A puppet workshop performs animatronic and computer-drawn heads live. Its puppeteers work a head as they would a hand puppet: thumb for the jaw (open and shut, fore and aft), fingertips for the palate, the two pairs of fingers for the upper face, and the wrist for the neck (up and down, left and right, twist). They need a passive hand exoskeleton glove for the right forearm and hand that turns these eight movements into voltages. It is worn for hours indoors, against damp skin, and must follow the hand without noticeable drag. The workshop needs 12 a year and repairs them itself.

The signals go to an existing converter with a 15-way high-density D-sub connector and a 5 V reference. They must be right at switch-on, with no homing. One movement may have to make room for another, if the designer says where.

| Need | Target or limit |
|---|---|
| Wrist up / down | at least 25° / 50° |
| Wrist left and right | at least 20° each way |
| Forearm twist | at least 70° each way |
| Jaw / thumb fore and aft | at least 45° / 35° |
| Palate / each finger pair | at least 40° / 35° |
| Wrist axes from the wrist's centre | at most 5 mm |
| Signal span, each movement | at least 1 V |
| Current from the reference | at most 5 mA |
| Force at thumb or fingertips, against a stop | 50 N |
| Torque against wrist stops: up-down, left-right, twist | 3, 2, 1.5 N m |
| Mass without trailing cable | at most 1 kg |
| Length behind the wrist | at most 230 mm |
| Hand | 80–94 mm wide, 24–34 mm thick |
| Forearm depth | 48–74 mm |
| Thumb | 19 x 15 to 24 x 20 mm |

# The design

## What the hand asks for

The hand supplies all the power, so nothing needs a motor. The hard cases are the stops. A thumb pushing 50 N at 65 mm from the jaw's pivot gives 3.25 N m. The wrist stops see 3, 2 and 1.5 N m. The twist axis runs through the hand itself, where no shaft can go.

## Getting three axes through a wrist

| Choice | Option | Result |
|---|---|---|
| Twist bearing | hinge on the back of the hand, 50 mm off the twist line | at 70° it drags the frame 2 x 50 x sin 35° = 57 mm aside; fails 5 mm |
| | **ring round the hand** | axis passes through the wrist |
| Axis order | twist first, on the forearm | the up-down sensor, 103 mm out, sweeps round the arm |
| | **up-down, left-right, twist** | that sensor stays beside the arm |
| Twist guide | plain ring in a ring | slides at about 60 mm radius, so friction has a long lever |
| | **four vee rollers on the ring's edges** | rolling contact |
| Forearm hold | one 28 mm cuff | 3 N m / 0.028 m = 107 N on the skin |
| | **two cuffs 87 mm apart** | 3 / 0.087 = 34 N |
| Sensing | potentiometer on the pivot | 40° of 300° gives 0.67 V; fails 1 V |
| | incremental encoder | needs homing |
| | **geared potentiometer** | 1.3 V or more |

The sizes follow from the inside out. The ring's rib has a 112.8 mm bore. The carriage takes the little-finger side, which leaves 100 mm between wrist link and rib. The rollers' screw heads sweep at 67 mm radius, so bracket and yaw block start at 68 there, and the hoop's bore is 71 mm in radius. With the wrist straight, up-down and twist cross in the hoop's middle; the upright axis lies 4 mm ahead.

The price of this order is that, with the forearm rolled, a nod falls partly on the left-right axis, which has only 25° each way. A 50° drop meets that stop from about 33° of roll: sin 50° x sin 33° = sin 25°.

## Stops that spare the gears

Gears turn sensors only. Every hard stop is separate from the teeth in mesh:

- Up-down: a 4 mm pin on each side, 9 mm from the axis. 3 / (2 x 0.009) = 167 N each, or 8 MPa over 4.95 mm of acetal; 17 MPa if one side meets first.
- Left-right: lugs on the ring meet the yaw block 24 mm from the axis: 2 / 0.024 = 83 N.
- Twist: pins in the ring meet the rear block's nose at 54 mm: 1.5 / 0.054 = 28 N.
- Jaw: a 4 mm pin at 13.6 mm. 3.25 / 0.0136 = 239 N, 21 MPa on 2.9 mm of wheel.
- Finger pairs: 50 N at 57 mm gives about 210 N on a 3 mm pin, 23 MPa in the 3 mm wheel.
- Palate: 50 N at 50 mm gives 184 N, 20 MPa if one of its two pins takes it all.
- Thumb swing: the boss and the palm bar's nose stop it; their load, greatest with the jaw open, is yet to be worked out.

## A thumb that hangs from one side

The thumb swings on a disc link between the near side plate and the wrist link. A cross bar in the fork of the thumb joins it to a second link on the far side. The jaw hangs from the disc link alone, so its bearing is long: 7 mm bore, 15 mm hub. The bite acts 57 mm to one side and gives 6 x 50 x 57 / (7 x 15²) = 11 MPa at the bore's edges. Adding the stop pin's reaction brings the worst case to about 24 MPa, which acetal bears.

The fingertips lie in a padded tray between two levers, and each finger pair has its own cage. Tray and cages turn on one line, 116 mm ahead of the upright axis.

## Eight voltages

Eight 10 kΩ potentiometers draw 8 x 5 V / 10 kΩ = 4 mA.

| Movement | Travel x ratio | Sensor range | Span |
|---|---|---|---|
| Up-down | 88° x 2 | 340° | 2.6 V |
| Left-right | 50° x 4.83 | 300° | 4.0 V |
| Twist | 160° x 9.5 | 3600° | 2.1 V |
| Jaw | 50° x 3 | 300° | 2.5 V |
| Palate | 45° x 3 | 300° | 2.25 V |
| Each finger pair | 40° x 3 | 300° | 2.0 V |
| Thumb | 40° x 2 | 300° | 1.3 V |

Twist turns its sensor 4.2 times, hence a ten-turn type. Each pinion is locked at mid-travel, so no sensor reaches its own ends.

## Twelve a year: cutting, hobbing and printing

| Pieces | Material | Process and what it asks |
|---|---|---|
| Rails, hangers, cradle, stays, plug bracket, jaw tab, thumb slide | aluminium 5052-H32 | laser, some folded; rail holes drilled after bending |
| Wrist link | aluminium 5052-H32, 5 mm | laser, drilled, black anodised |
| Hoop | aluminium 6061-T6 | turned from tube, flats milled |
| Yaw block, front block | aluminium 6061-T6 | milled |
| Pinions | aluminium 6061-T6 | turned, hobbed, anodised |
| Pivot posts, yaw pins | stainless steel 303 | turned; knurled seats, except the jaw's clamped post |
| Twist ring | acetal | turned, inner teeth milled |
| Wheels, sector | black acetal | milled, hobbed |
| Side plates, disc link, far link, levers, palm bar, yaw bracket, rear block | acetal | milled |
| Wrist hub, jaw bar | black acetal | milled |
| Wrist plate, pivot cap, boss | acetal | cut by laser |
| Cross bar, pillars | aluminium 6061-T6 | turned |
| Roller spacers; boss cap | stainless steel 303; copper | turned |
| Shell, tray, cages, thumb stall | PA12 | powder printing; curved shapes without a mould |
| Sleeve, pads | foam | sleeve pressed in a two-part mould; pads cut |
| Knuckle band | leather | stretched damp over a block |

Acetal runs dry on steel, so the pivots need no bushings. The main bought parts are the potentiometers, V624ZZ rollers, spring pins, inserts, screws, straps, clips and plug.

## Leads across moving joints

The hand's six sensors have 18 leads. They are spliced on the back of the hand to two 3.2 mm screened cables. These pass inside the ring, are gripped at an ear on the rear block, and stand in free arches to a clip on the forearm. The arches are 225 and 240 mm long; the worst wrist pose needs an estimated 205 mm. The two wrist sensors outside the ring are spliced on the rail. All cables end in one plug.

## Building and repairing it

1. Fit bracket, wrist wheel and hub to the hoop, then screw the rails' posts from inside while the hoop is empty. Add the cradle.
2. Build the hand frame aside.
3. Put the rear carriage into the ring, close the front rollers on it with shims, and screw on the hand frame.
4. Set the yaw block with its pin under the ring, bring both into the hoop from ahead, screw the block down, press in the upright shaft and add the sector.
5. Thread the straps, splice the leads, and calibrate at both stops.

The square and round sensors come off with one nut each, once their pinions are off, which may mean taking off a side plate or the wrist plate. The twist sensor is the exception: the carriage must leave the ring first.

## Check against the brief

| Target | Verdict |
|---|---|
| Up / down | open: 28° / 60° from the hoop's level, where the hand already lies 30° up. From a straight wrist it is 58° / 30°, short of 50° down: the buyer must say which counts, and for the latter the stops or the hand frame's slope must change. From 45° of twist the drop must make room for the forearm, as below; the up stop keeps the left-right sensor off the forearm |
| Left-right, twist | met: 25° and 80° each way |
| Jaw | met: 50° |
| Thumb swing | met: 40°, but its forward end needs the jaw 22° open, or the thumb bites on the palate |
| Palate, finger pairs | met: 45° and 40°; the fingers must lift before the palate |
| Wrist axes | open: 4 mm from the hoop's middle, but the frame centres the hand 4.5 mm toward the thumb: √(4² + 4.5²) = 6 mm. Unless the wrist proves nearer, that offset must shrink to 3 mm |
| Signal / current | met: 1.3 V at the least, with no homing / 4 mA |
| Connector | met: 15-way high-density D-sub plug |
| Loads on stops | to be tested; the pressures above are well under acetal's yield of about 65 MPa; the thumb swing's must be worked out first |
| Mass | to be tested: stated as 860 g, the estimate for the pieces as sized (fork 219, hoop 96, ring 65, hand frame 278, thumb and jaw 139, palate and cages 63) |
| Length behind wrist | met: 208 mm |
| Hand width | met: 96 mm clear |
| Hand thickness, thumb | to be tested on wearers; foam takes up the difference |
| Forearm depth | met: the cradle lifts 13 mm |
| Drag, 12 a year | drag to be tested; only the foam sleeve needs a mould |
| Damp skin | not shown: the foam isn't specified, the rollers are plain bearing steel and many screws blackened steel; all need a sweat-proof grade |

Two more weak spots remain. At full drop with 45° or more of twist, the rear block's smooth bevel would press an estimated 4 to 8 mm into a slim forearm. A thicker one meets it sooner. Drop must therefore make room for twist: before performing with a rig, each puppeteer must find, slowly and with the forearm rolled both ways, where the block touches, and stay short of it. The limit differs with each forearm, and no stop on the rig enforces it: full drop at 45° or more of twist can still be reached. This hazard stays open until the rear block is cut back or a stop shortens the drop as twist grows.

The hand frame, held at one side, twists an estimated 1.6° under 1.5 N m. That keeps the ring open for the hand, but the twist sensor, on the carriage, misses it. If the puppet's neck shows it, the 5 mm wrist link must be made stiffer.

design.py (build123d, millimetres) builds the pieces and their assembly, and ends with product, the parts list, where each made piece names the folder of its shop programs. Its other words: bodies: what moves as one, the first standing still; joins: how the copies of a body hold; joints: a tree, each at 0 in the pose drawn; after: joints that move first; holds_by: the pair that keeps a setting, or hand, or load; stops: copies that meet at the end of a range; couples: gears, screws, belts and cables; cables: drawn only; order: each copy with the way it comes from, and how far; show: about six seconds of the product at work; stands: false if it is held, hung or bolted down; yearly: how many are made in a year; spec: the ratings, loads, sizes and flows of such a product; drives: what moves each axis; tools: tool points with their payload. Part 1 of 4:

FILE: design.py
"""Puppeteer's hand rig: a passive linkage for the right forearm and hand that turns eight potentiometers.

A fork on the forearm carries a gimbal (hoop, ring, roller carriage) whose axes pass within 4 mm of the wrist's middle.
The carriage carries the hand frame, with the thumb swing, the jaw, the palate and two finger cages.
"""
import functools
import math

from build123d import *


# ---------------------------------------------------------------- axes
WRIST_HEIGHT = 74.5
PITCH, YAW, TWIST = 9, -11, 8
PITCH_RANGE = (-60, 28)  # the hoop stops before the left-right sensor reaches the forearm; the hand frame lies 30 degrees higher
YAW_SWING, TWIST_SWING = 25, 80  # to each side of a straight wrist
YAW_AHEAD = 4  # the upright axis lies this far ahead of the hoop's middle
HAND_AT = (4.5, -4)  # the hand frame's origin from the twist axis, across and up: the hand lies in the middle of the ring's opening
THUMB_RANGE, JAW_RANGE, PALATE_RANGE, FINGER_RANGE = (-15, 25), (0, 50), (-5, 40), (0, 40)
THUMB_PIVOT, FINGER_PIVOT = (68, 49.5), (116, 43)  # ahead of the wrist and above it
LINK_LEAN, JAW_LEAN, PALATE_LEAN = -3, -7, -38

# ---------------------------------------------------------------- sizes that many pieces share
PLATE = 4  # acetal plates and aluminium strip
CLEAR, CLOSE = {2.5: 2.9, 3: 3.4, 4: 4.5}, {3: 3.2, 4: 4.3}  # holes that screws pass: medium and close
SINK_D, SUNK = 6.8, 0.04  # countersink for ISO 10642 M3, and how far the head lies under the face
INSERT_D, INSERT_LENGTH, SHORT_INSERT, INSERT_HOLE = 4, 4, 3, 6.5  # M3 heat-set inserts
PIN_D, BIG_PIN_D, PIN_SWELL, SLOT_ROOM = 3, 4, 0.04, 0.4  # ISO 8750 coiled pins, which spring open in drilled holes; room in their arc slots
BORE, WRIST_BORE, JAW_BORE, RUNNING, PLAY = 6, 6.1, 7, 0.05, 0.05  # plain pivots; a journal is this much smaller, and has this end play at each face
POST_FLANGE_D, POST_FLANGE, POST_SEAT = 10, 1.5, 1  # a post's flange, and how deep it is let into a side plate
POST_HOLE, KNURL = {3: 4.6, 4: 6}, 0.08  # by a post's thread, the hole for its knurled end, which stands this much over
PIVOT_WASHER, WASHER = (9, 4.3, 0.8), (7, 3.2, 0.5)  # ISO 7089 M4 and M3
EDGE = 0.3  # lead-in chamfers

# ---------------------------------------------------------------- gears
MODULE, BACKLASH, PRESSURE_ANGLE = 0.5, 0.06, 20
WHEEL_TEETH, THUMB_TEETH, SECTOR_TEETH, PINION_TEETH, WRIST_PINION_TEETH = 72, 48, 116, 24, 36
WHEEL_FACE, PINION_FACE, WRIST_PINION_FACE, PINION_HUB, JAW_PINION_HUB = 3, 4, 3.3, 4.7, 8
PINION_HUB_D, WRIST_PINION_HUB_D, TWIST_PINION_HUB_D = 10, 13, 9.4
WHEEL_BOSS_D, WHEEL_BOSS, WHEEL_GAP = 9, 0.5, 1
WHEEL_SCREW_R, THUMB_PIN_R, STOP_R = 8.6, 7.7, 13.6
WRIST_SCREWS, WRIST_STOP_R, WRIST_HUB = [(2.5, 9), (2.5, -9)], 9, (14, 13)  # the hub reaches this far back and to each side
TWIST_MODULE, RING_TEETH, TWIST_PINION_TEETH = 1, 114, 12
RING_GAPS, RING_BACKLASH, RING_ROOT_R = 55, 0.16, 0.52


def centres(teeth, pinion=PINION_TEETH):
    return MODULE * (teeth + pinion) / 2


def polar(r, angle, about=(0, 0)):
    return (about[0] + r * math.cos(math.radians(angle)), about[1] + r * math.sin(math.radians(angle)))


def turned(point, angle, about=(0, 0)):
    return polar(point[1], angle + 90, polar(point[0], angle, about))


# ---------------------------------------------------------------- sensors
SQUARE_SIDE, SQUARE_DEPTH, SQUARE_SHAFT = 16, 9.5, 15.9
SMALL_BUSH_D, SMALL_BUSH, SMALL_SHAFT_D, SMALL_PEG_R = 6.35, 6.35, 3.175, 6  # 1/4-32 UNEF bushing, 1/8 inch shaft
SMALL_HOLE, SMALL_BORE, PEG_HOLE, LUG_PITCH, LUG = 6.4, 3.2, 1.7, 4.7, 3
ROUND_D, ROUND_DEPTH, ROUND_SHAFT = 22.2, 9.3, 17
ROUND_BUSH_D, ROUND_BUSH, ROUND_SHAFT_D, ROUND_PEG_R = 9.5, 8.8, 6.35, 7.92  # 3/8-32 UNEF bushing, 1/4 inch shaft
ROUND_HOLE, ROUND_BORE, TURRET_R, TURRET = 9.6, 6.4, 4.5, 3.2
TEN_TURN_D, TEN_TURN_DEPTH, TEN_TURN_BUSH, TEN_TURN_SHAFT, TEN_TURN_LUG_R = 12.7, 17.3, 7.9, 14, 3.5
BUSH_PITCH, NUT, ROUND_NUT = 0.794, (8, 1.6), (12.7, 2.4)  # 32 threads an inch; nuts across flats and thick
LOCK_WASHER, LOCK_WASHER_D, ROUND_LOCK_WASHER_D = 0.5, 10.2, 13

# ---------------------------------------------------------------- fork and cuffs
RAIL_DEPTH, RAIL_FRONT_Y, RAIL_REAR_Y, RAIL_END = 16, 87, 47, -121
CRANK_X, CRANK_ANGLE, BEND_R = -46, 52, 5
CRANK_RUN = (RAIL_FRONT_Y - RAIL_REAR_Y) / math.tan(math.radians(CRANK_ANGLE))
RAIL_HOLE_D, RAIL_HOLES, CRANK_HOLES = 11, (-18, -34, -88), (-14.5, 0, 14.5)
PLATE_SCREWS, RAIL_SCREWS = [(-8, 5), (-8, -5)], (-103, -115)
HANGER_FRONT, CRADLE_WIDTH, CRADLE_TOP, CRADLE_BOTTOM, CRADLE_SHEET = -93, 28, -32, -58, 3
CRADLE_X, HANGER_Y = HANGER_FRONT - CRADLE_WIDTH / 2, RAIL_REAR_Y - PLATE  # the hangers' outer faces
CRADLE_SCREW_Z, CRADLE_WINDOW, CRADLE_WINDOWS = -27.5, (16, 19), (-24, 0, 24)  # windows in the floor
# Slots in its legs lift the cradle, so that forearms from 74 down to 48 deep lie at one height.
CRADLE_LIFT, CRADLE_STEP, CRADLE_LEG = 13, -98, -21.5  # the slotted part of a leg begins at this x and ends at this z
HANGER_BOTTOM, HANGER_WINDOW, HANGER_WINDOW_Z = -34, (18, 14), -14
EAR_TOP, STRAP_SLOT, STRAP_Z = 17, (21.5, 4), 11
STRAP_WIDTH, STRAP, STRAP_RISE, ELBOW_STRAP_RISE = 20, 1.5, 42, 44  # 20 mm hook-and-loop
CUFF_PAD_WIDTH, CUFF_PAD_TOP, FOREARM_R, FOREARM_Z = 25, -16, 37, 4
# The second cuff lies by the elbow, where the skin doesn't roll with the hand.
ELBOW_X, ELBOW_SHEET, ELBOW_WINDOW, ELBOW_WINDOW_X, ELBOW_PAD = -194, 3, (19, 8), -155.5, (26, 16, 3)
ELBOW_Y = RAIL_REAR_Y + ELBOW_SHEET
PLUG_SHEET, PLUG_X, PLUG_Y, PLUG_FLANGE, PLUG_LEG = 2, -174, -66, (20, 36), -120
CLIP_SCREWS, CLIP_BORES = [(-125, 3), (-137, -3)], (9, 6)  # for the rail's two cables, and for the hand's
CLIP_BAND, CLIP_TAB, CLIP_WALL, CLIP_RUBBER = 9, 1, 1.7, 11  # DIN 3016 clips
PLUG_CUT, PLUG_SCREWS = (11, 19.6), 25  # cut-out and screw locks of a DE-15 plug
WRAP_X, WRAP_LENGTH, WRAP_ROOM, WRAP_TOP, TAPE = -43, 18, 8.5, 13, 0.8
WRIST_SENSOR = (0, centres(WHEEL_TEETH, WRIST_PINION_TEETH))
WRIST_PLATE = [((-11.5, -7.5), 1), ((0, 0), 8.5), ((-0.8, 25.2), 12.2)]  # the outline runs round these circles
PIVOT_CAP = [((-9.5, -5), 3), ((0, 0), 8), ((-9.5, 5), 3)]

# ---------------------------------------------------------------- gimbal
HOOP_OUT, HOOP_IN, HOOP_WIDTH = 75, 71, 18
HOOP_TAPER = 4  # the bore opens toward the front at the angle of left-right, to let the sleeve by
HOOP_HOLE_D, HOOP_HOLES = 12, (27, 39, 51, 63, 75, 111, 123, 135, 147)  # degrees from the crown
HOOP_FLAT, HOOP_SEAT, SEAT_WIDTH, SEAT_R = 74, 71.2, 33, 3.5  # flats outside and inside
HEAD_HOLE_D, YAW_HOLE_D, CROWN_SCREWS = 10, 5.5, [(-2, 7.5), (-2, -7.5)]
RELIEF_R, RELIEF_SPAN = 72.5, 25.5  # room for the ring's lugs, to each side of the hoop's bottom
YAW_BORE, YAW_PIN_D, YAW_SEAT_D, YAW_KNURL_D, YAW_FLAT, YAW_PLAY = 5, 4.94, 4, 4.08, 2, 0.2
YAW_SHAFT_GRIP, YAW_PIN_GRIP, YAW_PIN, YAW_PIN_HOLE = 7.5, 6, 4.3, 4.8  # the knurled ends; the lower pin's journal, and its blind bore in the ring
BEARING_Z, YAW_BLOCK_R, YAW_BLOCK_SPAN = 68, (69, 72.3), 24  # bracket and block stand 1 clear of the rollers' screw heads
YAW_BLOCK_NOSE = (15, 8)  # stands out ahead of the hoop: x and half width
BRACKET_WIDTH, BRACKET_TAIL_R, BRACKET_NOSE, BRACKET_STEP, BRACKET_SEAT, YAW_BOSS_D = 26, 10, 17, (-20, -24), 64, 7.5
YAW_SENSOR_X, YAW_LUGS = YAW_AHEAD - centres(SECTOR_TEETH), -90
SECTOR_Z, SECTOR_THICK, SECTOR_SPAN, SECTOR_FRONT = 74.5, 5, 36, (6, 15)
RING_OUT, RING_IN, RING_REAR, RING_FRONT, VEE_TIP = 64.5, 59, -6, 12, 0.3
TRACK_R, VEE = (RING_OUT + RING_IN) / 2, (RING_OUT - RING_IN) / 2
RIB_R, RIB, TEETH_TO = 56.4, (RING_REAR + VEE, -RING_REAR - VEE), 1.5  # the teeth run from the rib's rear face to this x
# Two lugs outside the ring, one to each side of its bottom, end left-right on the flanks of the yaw block.
STOP_LUG_R, STOP_LUG_ANGLE, STOP_LUG_WIDTH, STOP_LUG_ROOT_R, STOP_LUG = 71, 20, 10, 4.5, (4.25, RING_FRONT - VEE)
ROLLER_BORE, ROLLER_D, ROLLER_WIDTH, ROLLER_GROOVE_R = 4, 13, 6, 4.75  # V624ZZ vee-groove bearings
STATIONS = (160, 212)  # of the rollers on each edge, in degrees round the ring; the pillars' middle is at 180
ROLLER_X = (RING_REAR - ROLLER_GROOVE_R - 0.02, RING_FRONT + ROLLER_GROOVE_R + 0.02)
SPACER_D, SPACER, SPACER_FOOT = 6, 1.25, (9, 0.85)
BLOCK_IN, BLOCK_END, LOBE_IN, BLOCK_CORNER_R, REAR_BLOCK, FRONT_BLOCK = 46.5, 6, 49, 2.8, (-18, -6.5), (13.5, 25.5)
BLOCK_SHOULDER, REAR_BACK_R, REAR_SCREW = -23, 62.5, (199, -10.5)  # the front block's lower shoulder; the rear one's curved back, and its screw by angle and x
BEVEL_R, BEVEL = 59, 30  # inside this radius the rear block's face slopes ahead, so that it lies along the forearm at full drop
AXLE_EXIT_R, AXLE_EXIT = 51, (5, 10)  # each axle's hole ends square, in a notch this wide and deep, with the screw's tip under the slope
NOSE_FRONT, NOSE_OUT, NOSE_FLAT, NOSE_TOP = 2.5, 55.7, 52.5, 135  # the rear block's nose reaches into the ring, from this angle round to the cup
EAR_HOLES = [polar(51, angle) for angle in (149, 142)]  # the nose's upper end is an ear that holds the hand's two cables
PILLAR_R, PILLAR_ANGLE, PILLAR_D, PILLAR_SHIM, PILLAR_FROM, PILLAR_HEAD = 52.3, 12.5, 7, 0.3, -8.5, (6.2, -11.8)  # a counterbore and its floor
PILLARS = [polar(PILLAR_R, 180 + side * PILLAR_ANGLE) for side in (-1, 1)]
# The twist sensor stands ahead of a cup on the nose, away from the forearm; the cup shrouds its pinion.
TWIST_SENSOR_R, TWIST_SENSOR_ANGLE = TWIST_MODULE * (RING_TEETH - TWIST_PINION_TEETH) / 2, 227
TWIST_SENSOR = polar(TWIST_SENSOR_R, TWIST_SENSOR_ANGLE)
CUP_R, CUP, TWIST_WALL, TWIST_POCKET_D, KEY_HOLE_D, KEY_WAY = 9.3, (-9, 6.5), 2, 15.2, 4, 5  # the hole lets a key reach the pinion's set screw
TWIST_PINION_X, TWIST_COUNTERBORE = 1, (6.8, 3)  # the twist pinion's teeth stand round the sensor's bushing
# Two radial pins in the ring's rib meet the ends of the nose.
RING_PIN, RING_PIN_R = 12, (PIN_D + PIN_SWELL) / 2
NOSE_BOTTOM = TWIST_SENSOR_ANGLE + math.degrees(math.asin((CUP_R + RING_PIN_R) / TWIST_SENSOR_R))
RING_STOPS = (NOSE_TOP - TWIST_SWING, NOSE_BOTTOM + TWIST_SWING)

# ---------------------------------------------------------------- hand frame
HAND_Y, SIDE_Y = 48, 65  # half the clear width for the hand, which takes a large man's 94; inner faces of the side plates
WRIST_LINK = 5  # thick
WRIST_LINK_Y = HAND_Y + WRIST_LINK
FOOT_SCREWS, FOOT_PIN, FOOT_ENDS = (4, -17.5), -5, (-21, 8.3)  # heights on the front block: the wrist link's screws, its dowel and its ends
BOSS_D, BOSS, BOSS_WAY, BOSS_CAP_D, BOSS_CAP, BOSS_CAP_EDGE = 19, 4, 199, 13, 2, 0.5
PALM_AT, PALM_LEAN = (88, 40.5), -7  # a point on the side plates' lower edge, and its slope
PALM_WIDTH, PALM_THICK, PALM_NECK, PALM_NOTCH, PALM_SCREW = 19, 6, 8.5, 18, 4.6
FAR_PALM_SCREW = 3.4  # lies further back, so that the shell's far foot keeps a full wall round its insert
WIDE_HOLE = 3.8  # for an M3 screw between a printed piece and a cut one
PALATE_MESH, FINGER_MESH, FINGER_STOP, JAW_MESH, JAW_STOP = 138, 88, 150, 4, 40  # directions from the pivot
PALATE_SENSOR, FINGER_SENSOR = (polar(centres(WHEEL_TEETH), way, FINGER_PIVOT) for way in (PALATE_MESH, FINGER_MESH))
THUMB_SENSOR, THUMB_LOBE_R = polar(centres(THUMB_TEETH), 90, THUMB_PIVOT), 8.5
PALATE_LUGS, FINGER_LUGS, FAR_FINGER_LUGS, JAW_LUGS, THUMB_LUGS = 109, 147, 155, 180, 240  # the way each sensor's terminals point
SIDE_SCREW, FRAME_SCREW = (85.5, 53.5), (84.5, 45)
SIDE_PEG, SIDE_PEG_D, SIDE_POCKET = (92.5, 45.5), 5, 3  # keeps a side plate from turning on its screw
SIDE_PLATE = [(turned((-21, 6.5), PALM_LEAN, PALM_AT), 6.5), (turned((28, 8.5), PALM_LEAN, PALM_AT), 8.5), (FINGER_SENSOR, 10), (PALATE_SENSOR, 10.8)]
# The back of the hand, over the sleeve: x, half width, height of the widest line, top, fullness.
BACK = [(4, 48, 8, 55, 2), (18, 52, 9, 60.5, 2), (35, 54, 11, 66, 2), (51, 55, 18, 70, 2.1), (66, 56, 29, 75, 2.5), (80, 59, 39, 80, 3.2), (96, 61, 44, 84, 3.5), (114, 61, 44, 83, 3.5)]
KNUCKLES = [(82, 58, 50, 79, 3), (90, 61.5, 50, 89, 3), (98, 62.5, 50, 95, 3), (105, 62, 50, 92, 3), (112, 59, 50, 82, 3)]
SLEEVE, SHELL, BAND, GLUE = 4, 2.2, 1.5, 0.05
BAND_REAR, BAND_FRONT, BAND_HEM = 86, 108.5, 74
ARCH_RIB_X, ARCH_RIB_WIDTH, ARCH_RIB, RIB_HEIGHT, RIB_COVER = 100.5, 7, (67.5, 86.5), 1.5, 1.2
SLEEVE_HEM = [(10, 68), (26.5, 31), (27.3, 19.5), (29.5, 19.5), (31, 24), (35, 27.5), (41, 29.5), (52, 43), (BAND_REAR - 4, 43), (BAND_REAR + 1.5, 100)]
SLEEVE_NEAR_EDGE = [(50, -60), (51.5, -48), (55, -41), (63, -36.5), (74, -35), (82, -35), (88, -37)]
SLEEVE_FAR_EDGE = [(88, 42), (72, 42), (60, 43), (53, 49), (50, 60)]
SHELL_HEM = [(14, 66), (29, 33), (33, 29), (41, 30.5), (53, 43), (63, 55), (68, 57), (81, 59), (81, 56), (90, 56), (90, 63), (95, 68), (BAND_FRONT, 68)]
ARCH_HEM = [(BAND_REAR, 57), (90.5, 57), (90.5, 63), (95, 67.5), (BAND_FRONT, 67.5)]
FOOT = [turned((-7.5, 0), PALM_LEAN, PALM_AT), turned((8, 0), PALM_LEAN, PALM_AT), (96, 49), (90.5, 52), (90.5, 60), (80.5, 60)]
SKIRT = [(52.5, 37, 1), (57.5, 38.5, 3), (61.5, 47, 0), (62, 53, 0), (65, 57.5, 0), (62.5, 57.5, 2), (52.5, 45.5, 3)]  # covers the wrist link on the near side
STAY_ROOT, STAY_WIDTH, STAY = (87, 47), 8.4, 4.8  # holds the inner end of the far finger stop pin
# The pad under the knuckle arch holds hands from 24 to 34 thick down on the palm bar: x, thickness, top, corner, underside in the middle and at the ends.
HAND_PAD_X, HAND_PAD, HAND_PAD_TOP, HAND_PAD_CORNER, HAND_PAD_UNDER = 91, 15, 86, 20, (63, 60)
# A strap through two slots of the palm bar draws hands from 80 to 94 wide to its middle, and down on it.
HAND_STRAP_X, HAND_STRAP_Y, HAND_STRAP_WIDTH, HAND_STRAP_RISE, HAND_STRAP_CORNER, HAND_SLOT = 7, 40, 15, 19, 12, (18.4, 3.4)
PALM_LOBE = (-6, 37, 46.5)  # widens the bar behind each slot: x, and from y to y
EYE_AT, EYE_WAY, EYE_D, EYE_WALL, EYE_WIDTH = (58, -47, 58.5), (-6, -1.5, -7), 5, 1.8, 3  # anchors the hand's leads

# ---------------------------------------------------------------- thumb swing and jaw, from their own pivots
LINK_WIDTH, LINK_TOP, DISC_AT, DISC_D, DISC_SCREW_R = 13, 8, (0, -26), 23.4, 8.6
LINK, LINK_HUB, LINK_HUB_TO, LINK_ROOT_R = 7.5, 15, (16, -39.5), 1  # the disc link's thickness; that of its hub, the jaw's bearing, which reaches to this corner
JAW_PIVOT, LINK_ARM, LINK_CORNER_R, LINK_BLEND = (0, -53), (33.5, -40, -62.5), 8, 2.3  # the arm's end, top and bottom
JAW_SENSOR = polar(centres(WHEEL_TEETH), JAW_MESH, JAW_PIVOT)
FAR_HUB_R, FAR_FLOAT, JAW_FLANGE_D, JAW_STOP_PIN, NUT_POCKET_D = 11.2, 0.3, 14, 18, 14
JAW_PLAY = 0.1  # at each face of the hub
BAR_D, FLANGE, PILOT_D, PILOT_HOLE = 8, 3, 3.96, 4
POST_Y = SIDE_Y + POST_SEAT - POST_FLANGE  # the faces of the flanges inside the side plates
NEAR_LINK_Y, FAR_LINK_Y = PLAY - POST_Y, SIDE_Y + PLATE + POST_FLANGE - POST_SEAT + FAR_FLOAT  # the faces toward the side plates
LINK_IN, LINK_BOSS = NEAR_LINK_Y + LINK, POST_Y - WRIST_LINK_Y - 2 * PLAY
BAR_LENGTH = FAR_LINK_Y - LINK_IN
JAW_WHEEL_Y = 0.5 - HAND_Y + WHEEL_FACE  # the wheel swings past the wrist link's inner face
JAW_WHEEL_SCREWS = [(-6, -10), (6, -10)]
TAB, TAB_WIDTH, TAB_LENGTH, TAB_SCREW, TAB_PIN, TAB_PIN_D = 4, 23, 32, 8, 3.7, 2
JAW_BAR_TOP, JAW_BAR, JAW_ARM_WIDTH, JAW_ARM_END, JAW_SLOT = -19, 10, 20, 56, (14, 33)
SLIDE, SLIDE_WIDTH, SLIDE_ENDS, SLIDE_Y, SLIDE_SCREWS, STALL_SCREWS = 3, 22, (13, 50), -3, (19, 28), (37, 45)
STALL, STALL_WALL, STALL_ENDS, STALL_AXIS, STALL_FOOT = (32, 27), 1.5, (15, 60), 3, (18, 10)
LINER, LINER_HOLE = 19, (18, 14)  # foam in the stall grips thumbs from 19 x 15 to 24 x 20

# ---------------------------------------------------------------- palate and fingers, from their pivot
LEVER_HUB_R, LEVER_HUB, LEVER_WIDTH, LEVER_END, LEVER_STEP, LEVER_ROOT_R, LEVER_FLANK = 11.7, 4, 12.5, 46, 21, 2, 24.5
LEVER_TOP, LEVER_Y, LEVER_HOLE = PLATE - LEVER_HUB_R, POST_Y - PLAY, (38, 1.5)
TRAY, TRAY_FROM, TRAY_TO, TRAY_FAR_TO, TRAY_Y, TRAY_SCREW, TRAY_NOTCH = 4.5, 21, 35, 46, 63, (30.5, 58.5), (26, 51.5)
SCOOP_R, SCOOP_CORNER, SCOOP, SCOOP_TOP, SCOOP_NOTCH, PAD, PAD_WIDTH, TIP_PAD_WIDTH = 50, 12, 2, -5, -16.5, 6.5, 25, 15
SCOOP_Y = PAD_WIDTH / 2 + 2 * TIP_PAD_WIDTH  # two tip pads lie on each side of the middle one
# Guards that curl over the little finger and the forefinger: foot, lean, height, outer y, inner y, corner radius, thickness.
GUARDS = [((17, -21), 10, 40, -51.5, -24, 16, 4.8), ((27.5, -29.5), 18, 47, 53.2, 36, 11, 5.2)]
GUARD_WIDTH, GUARD_SWELL, LOBE_R = 10.5, (6.4, 10, 13), 4.4  # the near guard swells at its foot: half width, half height, how high
CAGE_WALL, CAGE_HUB_R, CAGE_GAP, CAGE_SLIT = 4.5, 10.5, 1.2, (1, 4.5, 1.5)
ARCH_ANGLE, ARCH_R, ARCH_CORNER, ARCH_WIDTH = 53, 37, 24, 9
FINGER_BAND_WIDTH, HOOK = 10, (43, 2.5)
FINGER_BAND_OUT = [(21, 30.4), (38, 23), (49, 13), (55, 2), (57, -7), (56, -15)]
FINGER_BAND_IN = [(18.9, 26.2), (35.3, 18.9), (45.5, 10.2), (50.6, 0.6), (52.2, -7), (51.5, -15)]
PALATE_WHEEL_Y = LEVER_Y - LEVER_HUB
FINGER_BOSS = WHEEL_FACE + WHEEL_GAP - PLAY  # reaches through the palate wheel, for a long bore
FINGER_WHEEL_Y = PALATE_WHEEL_Y - PLAY - FINGER_BOSS - WHEEL_FACE

# The posts: knurled end's length, flange's diameter and thickness, journal's length
WRIST_FLANGE = 1
WRIST_WHEEL = RAIL_FRONT_Y - PLATE - WRIST_FLANGE - PLAY - HOOP_FLAT
WRIST_POST = (2 * PLATE, POST_FLANGE_D, WRIST_FLANGE, WRIST_WHEEL + 2 * PLAY, 4)
FINGER_POST = (PLATE - POST_SEAT, POST_FLANGE_D, POST_FLANGE, POST_Y - FINGER_WHEEL_Y + PLAY, 4)
NEAR_SWING_POST = (PLATE - POST_SEAT, POST_FLANGE_D, POST_FLANGE, POST_Y - WRIST_LINK_Y, 3)
FAR_SWING_POST = (PLATE - POST_SEAT, POST_FLANGE_D, POST_FLANGE, PLATE + WHEEL_FACE + WHEEL_BOSS + 2 * FAR_FLOAT, 3)
JAW_POST = (TAB - 0.2, JAW_FLANGE_D - RUNNING, JAW_WHEEL_Y - NEAR_LINK_Y - LINK_HUB - JAW_PLAY, LINK_HUB + 2 * JAW_PLAY, 4)

BASE = (Align.CENTER, Align.CENTER, Align.MIN)
TOP = (Align.CENTER, Align.CENTER, Align.MAX)
OVER = Rot(180, 0, 0)


# ================================================================ outlines that pieces share
def hull(circles):
    """The outline drawn tight round circles, listed anticlockwise."""
    ways = []
    for (a, ra), (b, rb) in zip(circles, circles[1:] + circles[:1]):
        ways.append(math.degrees(math.atan2(b[1] - a[1], b[0] - a[0]) - math.acos((ra - rb) / math.dist(a, b))))
    with BuildSketch() as outline:
        with BuildLine():
            for k, (centre, r) in enumerate(circles):
                after, r_after = circles[(k + 1) % len(circles)]
                CenterArc(centre, r, ways[k - 1], (ways[k] - ways[k - 1]) % 360)
                Line(polar(r, ways[k], centre), polar(r_after, ways[k], after))
        make_face()
    return outline.sketch


def disc(d):
    with BuildSketch() as outline:
        Circle(d / 2)
    return outline.sketch


def rounded(corners):
    """A polygon of corners (x, y, radius)."""
    with BuildSketch() as outline:
        with BuildLine():
            Polyline(*[c[:2] for c in corners], close=True)
        make_face()
        for x, y, r in corners:
            if r:
                fillet(outline.vertices().sort_by_distance((x, y, 0))[0], r)
    return outline.sketch


@functools.cache
def gear_outline(teeth, module=MODULE):
    """Involute teeth; the first points along +X."""
    pitch_r, angle = module * teeth / 2, math.radians(PRESSURE_ANGLE)
    base_r, root_r, tip_r = pitch_r * math.cos(angle), pitch_r - 1.25 * module, pitch_r + module

    def half(r):
        roll = math.acos(min(1, base_r / r))
        return math.degrees((math.pi * module / 2 - BACKLASH) / (2 * pitch_r) + math.tan(angle) - angle - math.tan(roll) + roll)

    radii, step, edges = (max(root_r, base_r), pitch_r + 0.1 * module, tip_r), 360 / teeth, []
    for k in range(teeth):
        up, down = [polar(r, k * step - half(r)) for r in radii], [polar(r, k * step + half(r)) for r in radii[::-1]]
        feet = [polar(root_r, k * step + a) for a in (-half(root_r), half(root_r), step - half(root_r))]
        edges += [Edge.make_three_point_arc(*up), Edge.make_line(up[2], down[0]), Edge.make_three_point_arc(*down), Edge.make_line(feet[1], feet[2])]
        if base_r > root_r:
            edges += [Edge.make_line(feet[0], up[0]), Edge.make_line(down[2], feet[1])]
    return Face(Wire(edges))


def stop_slot(radius, travel, middle, pin_d=PIN_D):
    """The arc in which a stop pin runs: it meets the ends after that travel."""
    span = travel - math.degrees((SLOT_ROOM - PIN_SWELL) / radius)
    with BuildSketch() as slot:
        SlotArc(Edge.make_circle(radius, start_angle=middle - span / 2, end_angle=middle + span / 2), pin_d + SLOT_ROOM)
    return slot.sketch


def strip(points, bend_r, thickness):
    """The section of a bent strip whose middle runs through points."""
    with BuildSketch() as section:
        with BuildLine() as middle:
            FilletPolyline(*points, radius=bend_r + thickness / 2)
            offset(middle.line, amount=thickness / 2, side=Side.BOTH, kind=Kind.ARC)
        make_face()
        for end, before in ((points[0], points[1]), (points[-1], points[-2])):
            way = math.degrees(math.atan2(end[1] - before[1], end[0] - before[0]))
            with Locations(polar(thickness / 2, way, end)):
                Rectangle(thickness, 1.1 * thickness, rotation=way, mode=Mode.SUBTRACT)
    return section.sketch


def led_hole(d, depth=None):
    """A hole with a lead-in chamfer, at each of the places in force."""
    CounterSinkHole(d / 2, d / 2 + EDGE, depth, counter_sink_angle=90)


def sensor_holes(at, lugs):
    """A small sensor's bushing and peg: (place, diameter)."""
    return [(at, SMALL_HOLE), (polar(SMALL_PEG_R, lugs, at), PEG_HOLE)]


def span_of(limits):
    return limits[1] - limits[0]


def middle_of(limits):
    return (limits[0] + limits[1]) / 2


def radial(radius, angle, z=0):
    """A plane on a cylinder about Z that faces outward."""
    return Plane((*polar(radius, angle), z), x_dir=(0, 0, 1), z_dir=(*polar(1, angle), 0))


# ================================================================ fork and cuffs
CRANK_MIDDLE = (CRANK_X - CRANK_RUN / 2, (PLATE - RAIL_FRONT_Y - RAIL_REAR_Y) / 2)


def crank_face(along=0):
    """A plane on the outside of the rail's cranked length; its y is up."""
    x, y = turned((along, -PLATE / 2), -CRANK_ANGLE, CRANK_MIDDLE)
    return Plane((x, y, 0), x_dir=(*polar(1, -CRANK_ANGLE), 0), z_dir=(*polar(1, -CRANK_ANGLE - 90), 0))


def make_rail():
    front, rear = PLATE / 2 - RAIL_FRONT_Y, PLATE / 2 - RAIL_REAR_Y
    with BuildPart() as rail:
        extrude(strip([(0, front), (CRANK_X, front), (CRANK_X - CRANK_RUN, rear), (RAIL_END, rear)], BEND_R, PLATE), amount=RAIL_DEPTH / 2, both=True)
        with BuildSketch(Plane.XZ.offset(RAIL_FRONT_Y)):
            Circle(RAIL_DEPTH / 2)
        extrude(amount=-PLATE)
        with BuildSketch(Plane.XZ.offset(RAIL_FRONT_Y)):
            with Locations([(x, 0) for x in RAIL_HOLES]):
                Circle(RAIL_HOLE_D / 2)
            with Locations(PLATE_SCREWS):
                Circle(3 / 2)
            with Locations((-WRIST_STOP_R, 0)):
                Circle(BIG_PIN_D / 2)
            with Locations([(x, 0) for x in RAIL_SCREWS]):
                Circle(CLEAR[4] / 2)
        extrude(amount=-RAIL_FRONT_Y, mode=Mode.SUBTRACT)
        with Locations([crank_face(along).location for along in CRANK_HOLES]):
            Hole(RAIL_HOLE_D / 2, PLATE + 1)
        with Locations(to_far(PLATE - RAIL_FRONT_Y)):
            led_hole(POST_HOLE[4], PLATE)
    return rail.part


def hanger_outline():
    with BuildSketch() as outline:
        with Locations((CRADLE_X, (EAR_TOP + HANGER_BOTTOM) / 2)):
            RectangleRounded(CRADLE_WIDTH, EAR_TOP - HANGER_BOTTOM, 3)
        with Locations((CRADLE_X, STRAP_Z)):
            RectangleRounded(*STRAP_SLOT, 1, mode=Mode.SUBTRACT)
        with Locations((CRADLE_X, HANGER_WINDOW_Z)):
            RectangleRounded(*HANGER_WINDOW, 4, mode=Mode.SUBTRACT)
    return outline.sketch


HANGER_TAPS = [(x, z) for x in RAIL_SCREWS for z in (0, CRADLE_SCREW_Z)]


def make_hanger():
    """Joins rail and cradle, and ends above the cradle's bends at its highest setting."""
    with BuildPart() as hanger:
        extrude(hanger_outline(), amount=PLATE, dir=(0, 0, 1))
        with Locations(HANGER_TAPS):
            Hole(4 / 2)
    return hanger.part


def cradle_leg(low):
    """A leg of the cradle from the side, down to low; its slots are drawn at the lowest setting."""
    rear = HANGER_FRONT - CRADLE_WIDTH
    with BuildSketch() as leg:
        add(rounded([(rear, low, 0), (HANGER_FRONT, low, 0), (HANGER_FRONT, CRADLE_TOP, 1), (CRADLE_STEP, CRADLE_TOP, 1), (CRADLE_STEP, CRADLE_LEG, 3), (rear, CRADLE_LEG, 3)]))
        with Locations([(x, CRADLE_SCREW_Z - CRADLE_LIFT / 2) for x in RAIL_SCREWS]):
            SlotCenterToCenter(CRADLE_LIFT, CLEAR[4], rotation=90, mode=Mode.SUBTRACT)
    return leg.sketch


def make_elbow_bracket():
    y, floor = HANGER_Y + CRADLE_SHEET / 2, CRADLE_BOTTOM + CRADLE_SHEET / 2
    with BuildPart() as cradle:
        extrude(Plane.YZ.offset(CRADLE_X) * strip([(-y, CRADLE_LEG), (-y, floor), (y, floor), (y, CRADLE_LEG)], CRADLE_SHEET, CRADLE_SHEET), amount=CRADLE_WIDTH / 2, both=True)
        extrude(Plane.XZ * cradle_leg(CRADLE_BOTTOM), amount=RAIL_REAR_Y, both=True, mode=Mode.INTERSECT)
        with BuildSketch(Plane.XY.offset(CRADLE_BOTTOM)):
            with Locations([(CRADLE_X, across) for across in CRADLE_WINDOWS]):
                RectangleRounded(*CRADLE_WINDOW, 5)
        extrude(amount=CRADLE_SHEET, mode=Mode.SUBTRACT)
    return cradle.part


def cuff_pad_outline():
    half, floor = HANGER_Y - PLATE - 0.5, CRADLE_BOTTOM + CRADLE_SHEET
    with BuildSketch() as outline:
        add(rounded([(-half, floor, 3), (half, floor, 3), (half, CUFF_PAD_TOP, 2), (-half, CUFF_PAD_TOP, 2)]))
        with Locations((0, FOREARM_Z)):
            Circle(FOREARM_R, mode=Mode.SUBTRACT)
    return outline.sketch


def make_cuff_pad():
    with BuildPart() as pad:
        extrude(cuff_pad_outline(), amount=CUFF_PAD_WIDTH, dir=(0, 0, 1))
    return pad.part


def cuff_strap(inner, outer, rise):
    """Passes out through a slot on each side, in plates that lie between inner and outer, and folds back on itself."""
    bar = STRAP_Z + STRAP_SLOT[1] / 2
    with BuildPart() as strap:
        with BuildSketch():
            with Locations((0, EAR_TOP)):
                Ellipse(inner + 2 * STRAP, rise - EAR_TOP + STRAP)
                Ellipse(inner + STRAP, rise - EAR_TOP, mode=Mode.SUBTRACT)
                Rectangle(3 * outer, rise, align=(Align.CENTER, Align.MAX), mode=Mode.SUBTRACT)
            with Locations([(side * (outer + inner) / 2, (bar + EAR_TOP) / 2) for side in (-1, 1)]):
                RectangleRounded(outer - inner + 2 * STRAP, EAR_TOP - bar + 2 * STRAP, STRAP)
                Rectangle(outer - inner, EAR_TOP - bar, mode=Mode.SUBTRACT)
        extrude(amount=STRAP_WIDTH / 2, both=True)
    return strap.part


def make_strap():
    return cuff_strap(HANGER_Y - PLATE, HANGER_Y, STRAP_RISE)


def make_elbow_strap():
    """One over the arm and one under it: together they set the cuff's size and height."""
    return cuff_strap(RAIL_REAR_Y, ELBOW_Y, ELBOW_STRAP_RISE)


def elbow_stay_outline():
    neck, end = ELBOW_X + CRADLE_WIDTH / 2, ELBOW_X - CRADLE_WIDTH / 2
    upper = [(CRADLE_STEP, RAIL_DEPTH / 2, 3), (neck, RAIL_DEPTH / 2, 4), (neck, EAR_TOP, 3), (end, EAR_TOP, 3)]
    with BuildSketch() as outline:
        add(rounded(upper + [(x, -z, r) for x, z, r in upper[::-1]]))
        with Locations([(ELBOW_X, side * STRAP_Z) for side in (-1, 1)]):
            RectangleRounded(*STRAP_SLOT, 1, mode=Mode.SUBTRACT)
        with Locations((ELBOW_WINDOW_X, 0), (ELBOW_X, 0)):
            SlotOverall(*ELBOW_WINDOW, mode=Mode.SUBTRACT)
        with Locations([(x, 0) for x in RAIL_SCREWS]):
            Circle(CLEAR[4] / 2, mode=Mode.SUBTRACT)
    return outline.sketch


def make_elbow_stay():
    """Carries a rail on to the second cuff; either stay can take the plug's bracket."""
    with BuildPart() as stay:
        extrude(elbow_stay_outline(), amount=ELBOW_SHEET, dir=(0, 0, 1))
        with Locations(CLIP_SCREWS):
            Hole(4 / 2)
    return stay.part


def elbow_pad_outline():
    with BuildSketch() as outline:
        RectangleRounded(*ELBOW_PAD[:2], 3)
    return outline.sketch


def make_elbow_pad():
    with BuildPart() as pad:
        extrude(elbow_pad_outline(), amount=ELBOW_PAD[2], dir=(0, 0, 1))
    return pad.part


def make_plug_bracket():
    y, x = -ELBOW_Y - PLUG_SHEET / 2, PLUG_X + PLUG_SHEET / 2
    with BuildPart() as bracket:
        extrude(strip([(PLUG_LEG, y), (x, y), (x, PLUG_Y)], PLUG_SHEET, PLUG_SHEET), amount=RAIL_DEPTH / 2, both=True)
        with BuildSketch(Plane.YZ.offset(PLUG_X)):
            with Locations((PLUG_Y, 0)):
                RectangleRounded(*PLUG_FLANGE, 3)
        extrude(amount=PLUG_SHEET)
        with BuildSketch(Plane.YZ.offset(PLUG_X)):
            with Locations((PLUG_Y, 0)):
                RectangleRounded(*PLUG_CUT, 2)
                with GridLocations(0, PLUG_SCREWS, 1, 2):
                    Circle(CLOSE[3] / 2)
        extrude(amount=PLUG_SHEET, mode=Mode.SUBTRACT)
        with Locations([to_near(-ELBOW_Y, at) for at in CLIP_SCREWS]):
            Hole(CLEAR[4] / 2, PLUG_SHEET + 1)
        with BuildSketch(Plane.XZ.offset(ELBOW_Y)):
            with Locations((ELBOW_WINDOW_X, 0)):
                SlotOverall(*ELBOW_WINDOW)
        extrude(amount=PLUG_SHEET, mode=Mode.SUBTRACT)
    return bracket.part


PLATE_HOLE = POST_HOLE[4] + 0.15  # slips over the wrist post


def make_wrist_plate():
    with BuildPart() as plate:
        extrude(hull(WRIST_PLATE), amount=PLATE, dir=(0, 0, 1))
        with Locations(OVER):
            led_hole(PLATE_HOLE)
        with Locations(PLATE_SCREWS):
            Hole(CLEAR[3] / 2)
        with Locations(WRIST_SENSOR):
            Hole(ROUND_HOLE / 2)
        with Locations(polar(ROUND_PEG_R, -90, WRIST_SENSOR)):
            Hole(PEG_HOLE / 2)
    return plate.part


def make_pivot_cap():
    with BuildPart() as cap:
        extrude(hull(PIVOT_CAP), amount=PLATE, dir=(0, 0, 1))
        with Locations(OVER):
            led_hole(PLATE_HOLE)
        with Locations(PLATE_SCREWS):
            Hole(CLEAR[3] / 2)
    return cap.part


# ================================================================ pivots and gears
def pivot_post(seat, flange_d, flange, length, thread, seat_d=None, bore=BORE):
    """Z = 0 is the back of the flange. The knurled end is pressed right through its plate, so a screw in either end tightens on steel and the end play stays."""
    with BuildPart() as post:
        Cylinder((seat_d or POST_HOLE[thread] + KNURL) / 2, seat, align=TOP)
        Cylinder(flange_d / 2, flange, align=BASE)
        Cylinder((bore - RUNNING) / 2, flange + length, align=BASE)
        ends = post.edges().filter_by(GeomType.CIRCLE).group_by(Axis.Z)
        chamfer(ends[0] + ends[-1], EDGE)
        Hole(thread / 2)
    return post.part


def make_finger_post():
    return pivot_post(*FINGER_POST)


def make_wrist_post():
    return pivot_post(*WRIST_POST)


def make_near_swing_post():
    """Its inner end is screwed to the wrist link."""
    return pivot_post(*NEAR_SWING_POST)


def make_far_swing_post():
    return pivot_post(*FAR_SWING_POST)


def make_jaw_post():
    """The jaw's axle: its flange is clamped to the tab and centres the wheel, and its journal turns in the disc link's hub."""
    return pivot_post(*JAW_POST, seat_d=JAW_BORE - RUNNING, bore=JAW_BORE)


WHEEL_SCREWS = [(0, WHEEL_SCREW_R), (0, -WHEEL_SCREW_R)]
THUMB_PINS = [(0, THUMB_PIN_R), (0, -THUMB_PIN_R)]
WRIST_SLOT, FAR_WRIST_SLOT = ((WRIST_STOP_R, span_of(PITCH_RANGE), 180 + side * middle_of(PITCH_RANGE), BIG_PIN_D) for side in (1, -1))
JAW_WHEEL_TURN = JAW_STOP + LINK_LEAN - JAW_LEAN + middle_of(JAW_RANGE)
JAW_WHEEL_HOLES = [turned(at, -JAW_WHEEL_TURN) for at in JAW_WHEEL_SCREWS]
JAW_STOP_SLOT = (STOP_R, span_of(JAW_RANGE), 0, BIG_PIN_D)
PALATE_SLOT, FINGER_SLOT = ((STOP_R, span_of(limits), 0, PIN_D) for limits in (PALATE_RANGE, FINGER_RANGE))
PALATE_BORE = WHEEL_BOSS_D + 0.6  # clears the finger wheel's boss


def wheel(teeth, boss, screws=(), pins=(), slot=None, bore=BORE):
    """Countersunk screws or spring pins hold a wheel to its link, and a stop pin runs in its slot; one with a boss is the link's bearing too."""
    with BuildPart() as body:
        extrude(gear_outline(teeth), amount=WHEEL_FACE, dir=(0, 0, 1))
        Cylinder(WHEEL_BOSS_D / 2, WHEEL_FACE + boss, align=BASE)
        with Locations((0, 0, WHEEL_FACE + boss)):
            led_hole(bore)
        for at in screws:
            with Locations((*at, WHEEL_FACE)):
                CounterSinkHole(CLEAR[3] / 2, SINK_D / 2, counter_sink_angle=90)
        for at in pins:
            with Locations(at):
                Hole(PIN_D / 2)
        if slot:
            extrude(stop_slot(*slot), amount=WHEEL_FACE, dir=(0, 0, 1), mode=Mode.SUBTRACT)
    return body.part


def wrist_hub_outline():
    """It ends at the hoop's front edge, out of the hand frame's way."""
    (rear, side), front = WRIST_HUB, HOOP_WIDTH / 2
    return rounded([(-rear, -side, side - 1), (front, -side, 4), (front, side, 4), (-rear, side, side - 1)])


def wrist_bearing(slot, teeth=None):
    """Z = 0 is the face toward the rail; the hub stands on the hoop, and keeps the teeth away from the sleeve."""
    with BuildPart() as body:
        extrude(wrist_hub_outline(), amount=WRIST_WHEEL, dir=(0, 0, 1))
        if teeth:
            extrude(gear_outline(teeth), amount=WHEEL_FACE, dir=(0, 0, 1))
        with Locations(OVER):
            led_hole(WRIST_BORE)
            with Locations(WRIST_SCREWS):
                CounterSinkHole(CLEAR[3] / 2, SINK_D / 2, counter_sink_angle=90)
        extrude(stop_slot(*slot), amount=WRIST_WHEEL, dir=(0, 0, 1), mode=Mode.SUBTRACT)
    return body.part


def make_wrist_wheel():
    return wrist_bearing(WRIST_SLOT, WHEEL_TEETH)


def make_wrist_hub():
    return wrist_bearing(FAR_WRIST_SLOT)


def make_jaw_wheel():
    return wheel(WHEEL_TEETH, 0, JAW_WHEEL_HOLES, slot=JAW_STOP_SLOT, bore=JAW_FLANGE_D)


def make_palate_wheel():
    return wheel(WHEEL_TEETH, 0, pins=WHEEL_SCREWS, slot=PALATE_SLOT, bore=PALATE_BORE)


def make_finger_wheel():
    return wheel(WHEEL_TEETH, FINGER_BOSS, WHEEL_SCREWS, slot=FINGER_SLOT)


def make_thumb_wheel():
    return wheel(THUMB_TEETH, WHEEL_BOSS, pins=THUMB_PINS)


def sector_blank():
    tip_r = MODULE * (SECTOR_TEETH / 2 + 1)
    x, y = SECTOR_FRONT
    with BuildSketch() as blank:
        with BuildLine():
            rim = CenterArc((0, 0), tip_r, 180 - SECTOR_SPAN, 2 * SECTOR_SPAN)
            FilletPolyline(rim @ 1, (x, -y), (x, y), rim @ 0, radius=2)
        make_face()
    return blank.sketch


SECTOR_SIDE = SECTOR_FRONT[1] + 1  # the set screw goes in from the far side


def make_yaw_sector():
    with BuildPart() as sector:
        with BuildSketch():
            add(gear_outline(SECTOR_TEETH))
            add(sector_blank(), mode=Mode.INTERSECT)
        extrude(amount=SECTOR_THICK)
        with Locations(OVER):
            led_hole(YAW_BORE)
        with Locations(radial(SECTOR_SIDE, 90, SECTOR_THICK / 2)):
            Hole(3 / 2, SECTOR_SIDE)
    return sector.part


def pinion(teeth, module, hub_d, bore, face=PINION_FACE, hub=PINION_HUB, counterbore=None):
    """Teeth first, then the hub with its M3 set screw; the shaft may enter at either end."""
    with BuildPart() as body:
        extrude(gear_outline(teeth, module), amount=face, dir=(0, 0, 1))
        with Locations((0, 0, face)):
            Cylinder(hub_d / 2, hub, align=BASE)
        if counterbore:
            Hole(counterbore[0] / 2, counterbore[1])
        with Locations(Pos(0, 0, face + hub), Pos(0, 0, counterbore[1] if counterbore else 0) * OVER):
            led_hole(bore)
        with Locations(radial(hub_d / 2, 0, face + hub - PINION_HUB / 2)):
            Hole(3 / 2, hub_d / 2)
    return body.part


def make_pinion():
    return pinion(PINION_TEETH, MODULE, PINION_HUB_D, SMALL_BORE)


def make_jaw_pinion():
    return pinion(PINION_TEETH, MODULE, PINION_HUB_D, SMALL_BORE, hub=JAW_PINION_HUB)


def make_wrist_pinion():
    return pinion(WRIST_PINION_TEETH, MODULE, WRIST_PINION_HUB_D, ROUND_BORE, WRIST_PINION_FACE)


def make_twist_pinion():
    return pinion(TWIST_PINION_TEETH, TWIST_MODULE, TWIST_PINION_HUB_D, SMALL_BORE, counterbore=TWIST_COUNTERBORE)


# ================================================================ gimbal
def hoop_seat():
    """The flat inside the crown, on which the yaw bracket lies."""
    with BuildSketch() as seat:
        with Locations((0, HOOP_SEAT)):
            RectangleRounded(SEAT_WIDTH, 4 * SEAT_R, SEAT_R, align=(Align.CENTER, Align.MAX))
    return seat.sketch


def hoop_relief():
    """The hoop's bottom: a flat for the yaw block, and room to each side of it for the ring's lugs."""
    with BuildSketch() as relief:
        SlotArc(Edge.make_circle(RELIEF_R - SEAT_R, start_angle=270 - RELIEF_SPAN, end_angle=270 + RELIEF_SPAN), 2 * SEAT_R)
        Rectangle(2 * HOOP_OUT, 2 * HOOP_SEAT, mode=Mode.INTERSECT)
    return relief.sketch


HOOP_HOLE_ANGLES = [90 + side * angle for side in (-1, 1) for angle in HOOP_HOLES]
HOOP_MOUTH = HOOP_IN + HOOP_TAPER * math.tan(math.radians(YAW_SWING))

def make_hoop():
    """Z is along the arm and Y is up."""
    with BuildPart() as hoop:
        with BuildSketch():
            Circle(HOOP_OUT)
            Rectangle(2 * HOOP_FLAT, 2 * HOOP_FLAT, mode=Mode.INTERSECT)
            Circle(HOOP_IN, mode=Mode.SUBTRACT)
            add(hoop_seat(), mode=Mode.SUBTRACT)
            add(hoop_relief(), mode=Mode.SUBTRACT)
        extrude(amount=HOOP_WIDTH / 2, both=True)
        with Locations((0, 0, HOOP_WIDTH / 2)):
            Cone(HOOP_IN, HOOP_MOUTH, HOOP_TAPER, align=TOP, mode=Mode.SUBTRACT)
        with Locations([radial(HOOP_OUT, angle).location for angle in HOOP_HOLE_ANGLES]):
            Hole(HOOP_HOLE_D / 2, 6)
        for angle in (0, 180):
            with Locations(radial(HOOP_FLAT, angle)):
                Hole(HEAD_HOLE_D / 2, 6)
                with Locations(WRIST_SCREWS):
                    Hole(3 / 2, 6)
        with Locations(radial(HOOP_FLAT, 90, YAW_AHEAD)):
            Hole(YAW_HOLE_D / 2, 6)
        for angle in (90, 270):
            with Locations(radial(HOOP_FLAT, angle)):
                with Locations(CROWN_SCREWS):
                    CounterSinkHole(CLEAR[3] / 2, SINK_D / 2, 6, counter_sink_angle=90)
    return hoop.part


YAW_BOSS_Z, LIP_X = RING_OUT + YAW_PLAY, HOOP_WIDTH / 2 + 0.2
BRACKET_HOLES = [*sensor_holes((YAW_SENSOR_X, 0), YAW_LUGS), *[(at, INSERT_D) for at in CROWN_SCREWS]]


def bracket_outline():
    front, rear, side = BRACKET_NOSE - 3, -HOOP_WIDTH / 2, BRACKET_WIDTH / 2 - 3
    return hull([((front, -side), 3), ((front, side), 3), ((rear, side), 3), ((YAW_SENSOR_X - 1, 0), BRACKET_TAIL_R), ((rear, -side), 3)])


def make_yaw_bracket():
    """Lies under the hoop's crown with its lip round the front edge; the upper bearing and the sensor's seat in one."""
    wide, left = 2 * BRACKET_WIDTH, (Align.MAX, Align.CENTER, Align.MIN)
    with BuildPart() as bracket:
        extrude(Plane.XY.offset(BRACKET_SEAT) * bracket_outline(), amount=HOOP_FLAT - BRACKET_SEAT, dir=(0, 0, 1))
        with Locations((LIP_X, 0, HOOP_SEAT), (BRACKET_STEP[1], 0, BRACKET_SEAT + PLATE)):
            Box(2 * wide, wide, 10, align=left, mode=Mode.SUBTRACT)
        with Locations((BRACKET_STEP[0], 0, BEARING_Z)):
            Box(2 * wide, wide, 10, align=(Align.MIN, Align.CENTER, Align.MAX), mode=Mode.SUBTRACT)
        with Locations((YAW_AHEAD, 0, YAW_BOSS_Z)):
            Cylinder(YAW_BOSS_D / 2, PLATE, align=BASE)
        with Locations((YAW_AHEAD, 0, HOOP_SEAT)):
            led_hole(YAW_BORE)
        for at, d in BRACKET_HOLES:
            with Locations((*at, BRACKET_SEAT)):
                Hole(d / 2)
    return bracket.part


def yaw_block_section():
    """Seen along the arm: it follows the hoop's bottom, and is flat in the middle."""
    inner, outer = YAW_BLOCK_R
    with BuildSketch() as inside:
        Circle(inner)
        Rectangle(2 * outer, 2 * BEARING_Z, mode=Mode.INTERSECT)
    with BuildSketch() as section:
        Circle(outer)
        Rectangle(2 * outer, 2 * HOOP_SEAT, mode=Mode.INTERSECT)
        Polygon((0, 0), *[polar(2 * outer, 270 + side * YAW_BLOCK_SPAN) for side in (-1, 1)], align=None, mode=Mode.INTERSECT)
        add(inside.sketch, mode=Mode.SUBTRACT)
    return section.sketch


def yaw_flank(y):
    """The point of a flank at that y: the plane of the lugs' rear faces at full left or right."""
    slope = math.radians(YAW_SWING)
    return (YAW_AHEAD + STOP_LUG[0] / math.cos(slope) - abs(y) * math.tan(slope), y)


def yaw_block_plan(rear=-HOOP_WIDTH / 2):
    half = YAW_BLOCK_R[1] * math.sin(math.radians(YAW_BLOCK_SPAN)) + 1
    far = [(*YAW_BLOCK_NOSE, 3), (*yaw_flank(YAW_BLOCK_NOSE[1]), 4.5), (*yaw_flank(half), 0), (rear, half, 0)]
    return rounded(far + [(x, -y, r) for x, y, r in far[::-1]])


def make_yaw_block():
    """Holds the lower pin of the upright pivot; the ring stands on its boss, and its flanks are the stops."""
    with BuildPart() as block:
        extrude(Plane.YZ * yaw_block_section(), amount=HOOP_WIDTH, both=True)
        extrude(yaw_block_plan(), amount=HOOP_OUT, dir=(0, 0, -1), mode=Mode.INTERSECT)
        with Locations((YAW_AHEAD, 0, -YAW_BOSS_Z)):
            Cylinder(YAW_BOSS_D / 2, PLATE, align=TOP)
            led_hole(YAW_SEAT_D, HOOP_SEAT - YAW_BOSS_Z + 1)
        with Locations([(*at, -BEARING_Z) for at in CROWN_SCREWS]):
            Hole(3 / 2, PLATE)
    return block.part


YAW_SHAFT = SECTOR_Z + SECTOR_THICK - RING_OUT


def yaw_pin(length, grip):
    """The knurled end is pressed in up to the shoulder."""
    with BuildPart() as pin:
        Cylinder(YAW_PIN_D / 2, length, align=BASE)
        Cylinder(YAW_KNURL_D / 2, grip, align=TOP)
        ends = pin.edges().filter_by(GeomType.CIRCLE).group_by(Axis.Z)
        chamfer(ends[0] + ends[-1], EDGE)
    return pin.part


def make_yaw_shaft():
    """Fast in the ring, through its rib; the sector's set screw bears on the flat."""
    with BuildPart() as shaft:
        add(yaw_pin(YAW_SHAFT, YAW_SHAFT_GRIP))
        with Locations((YAW_FLAT, 0, YAW_SHAFT)):
            Box(YAW_PIN_D, YAW_PIN_D, SECTOR_THICK, align=(Align.MIN, Align.CENTER, Align.MAX), mode=Mode.SUBTRACT)
    return shaft.part


def make_yaw_pin():
    """Stands in the yaw block, shut in between its shoulder and the floor of the ring's bore."""
    return yaw_pin(YAW_PIN, YAW_PIN_GRIP)


def ring_gap():
    """The space between two inner teeth, along +X: mouth, flank's end and root, on the +Y side."""
    pitch_r, slope = TWIST_MODULE * RING_TEETH / 2, math.radians(PRESSURE_ANGLE)
    half = (math.pi * TWIST_MODULE / 2 + RING_BACKLASH) / 2
    centre = pitch_r + (half - RING_ROOT_R / math.cos(slope)) / math.tan(slope)
    mouth = RIB_R - 0.1
    return (mouth, half + (pitch_r - mouth) * math.tan(slope)), polar(RING_ROOT_R, 90 - PRESSURE_ANGLE, (centre, 0)), (centre + RING_ROOT_R, 0)


def ring_profile():
    """Radius and z, from the rear edge round the outside."""
    return [(TRACK_R + VEE_TIP, RING_REAR + VEE_TIP), (RING_OUT, RING_REAR + VEE), (RING_OUT, RING_FRONT - VEE), (TRACK_R + VEE_TIP, RING_FRONT - VEE_TIP),
            (TRACK_R - VEE_TIP, RING_FRONT - VEE_TIP), (RING_IN, RING_FRONT - VEE), (RING_IN, RIB[1]), (RIB_R, RIB[1]), (RIB_R, RIB[0]), (RING_IN, RIB[0]),
            (TRACK_R - VEE_TIP, RING_REAR + VEE_TIP)]


def lugs_outline():
    """The ring's outside with the two stop lugs."""
    with BuildSketch() as outline:
        with PolarLocations(RING_OUT, 2, 270 - STOP_LUG_ANGLE, 4 * STOP_LUG_ANGLE):
            Rectangle(2 * (STOP_LUG_R - RING_OUT) + 1, STOP_LUG_WIDTH)
        Circle(STOP_LUG_R, mode=Mode.INTERSECT)
        Circle(RING_OUT)
        fillet([v for v in outline.vertices() if v.Y < -RING_OUT / 2 and math.hypot(v.X, v.Y) < RING_OUT + 0.01], STOP_LUG_ROOT_R)
    return outline.sketch


RING_STEP = 360 / RING_TEETH
RING_FIRST_GAP = 270 - RING_STEP * (round((270 - TWIST_SENSOR_ANGLE) / RING_STEP + RING_GAPS / 2) - 0.5)  # a tooth stands over the lower pin's bore


def make_twist_ring():
    """Rollers run on both vee edges; the rib inside has teeth where the pinion runs."""
    mouth, flank, root = ring_gap()
    with BuildPart() as ring:
        with BuildSketch(Plane.XZ):
            Polygon(*ring_profile(), align=None)
        revolve(axis=Axis.Z)
        with BuildSketch(Plane.XY.offset(STOP_LUG[0])):
            add(lugs_outline())
            Circle(RING_OUT, mode=Mode.SUBTRACT)
        extrude(amount=span_of(STOP_LUG))
        with BuildSketch(mode=Mode.PRIVATE) as gap:
            with BuildLine():
                Polyline(flank, mouth, (mouth[0], -mouth[1]), (flank[0], -flank[1]))
                ThreePointArc((flank[0], -flank[1]), root, flank)
            make_face()
        with BuildSketch(Plane.XY.offset(RIB[0])):
            with PolarLocations(0, RING_GAPS, RING_FIRST_GAP, RING_STEP * RING_GAPS):
                add(gap.sketch)
        extrude(amount=TEETH_TO - RIB[0], mode=Mode.SUBTRACT)
        with Locations(radial(RING_OUT, 90)):
            Hole(YAW_SEAT_D / 2, RING_PIN)
        with Locations(radial(RING_OUT, 270)):
            Hole(YAW_BORE / 2, YAW_PIN_HOLE)
        with Locations([radial(RING_OUT, angle).location for angle in RING_STOPS]):
            Hole(PIN_D / 2, RING_PIN)
    return ring.part


ROLLER_SEAT_R = TRACK_R - ROLLER_WIDTH / 2
BLOCK_OUT = ROLLER_SEAT_R - SPACER


def tube(outer, inner, length, align=BASE):
    with BuildPart() as body:
        Cylinder(outer / 2, length, align=align)
        Hole(inner / 2)
    return body.part


def make_spacer():
    """Bears on a roller's inner ring; its foot spreads the axle's load on the block."""
    with BuildPart() as spacer:
        Cylinder(SPACER_FOOT[0] / 2, SPACER_FOOT[1], align=BASE)
        Cylinder(SPACER_D / 2, SPACER, align=BASE)
        Hole(CLOSE[4] / 2)
    return spacer.part


PILLAR = FRONT_BLOCK[0] - PILLAR_FROM - PILLAR_SHIM


def make_pillar():
    """With the shims at its front end it sets the rollers' grip on the ring."""
    with BuildPart() as pillar:
        Cylinder(PILLAR_D / 2, PILLAR, align=BASE)
        chamfer(pillar.edges().filter_by(GeomType.CIRCLE), EDGE)
        Hole(3 / 2)
    return pillar.part


def on_flat(station, along, r=BLOCK_OUT):
    """A point on the flat under a roller, seen along the arm."""
    return turned((r, along), STATIONS[station])


def lower_lobe():
    """Corners of a block's lower end, from the outside round to the inside."""
    return [(*on_flat(1, -BLOCK_END - 2), BLOCK_CORNER_R), (*on_flat(1, BLOCK_END), 1), (*on_flat(1, BLOCK_END, LOBE_IN), 2)]


def upper_lobe():
    return [(*on_flat(0, -BLOCK_END, LOBE_IN), 2), (*on_flat(0, -BLOCK_END), 1)]
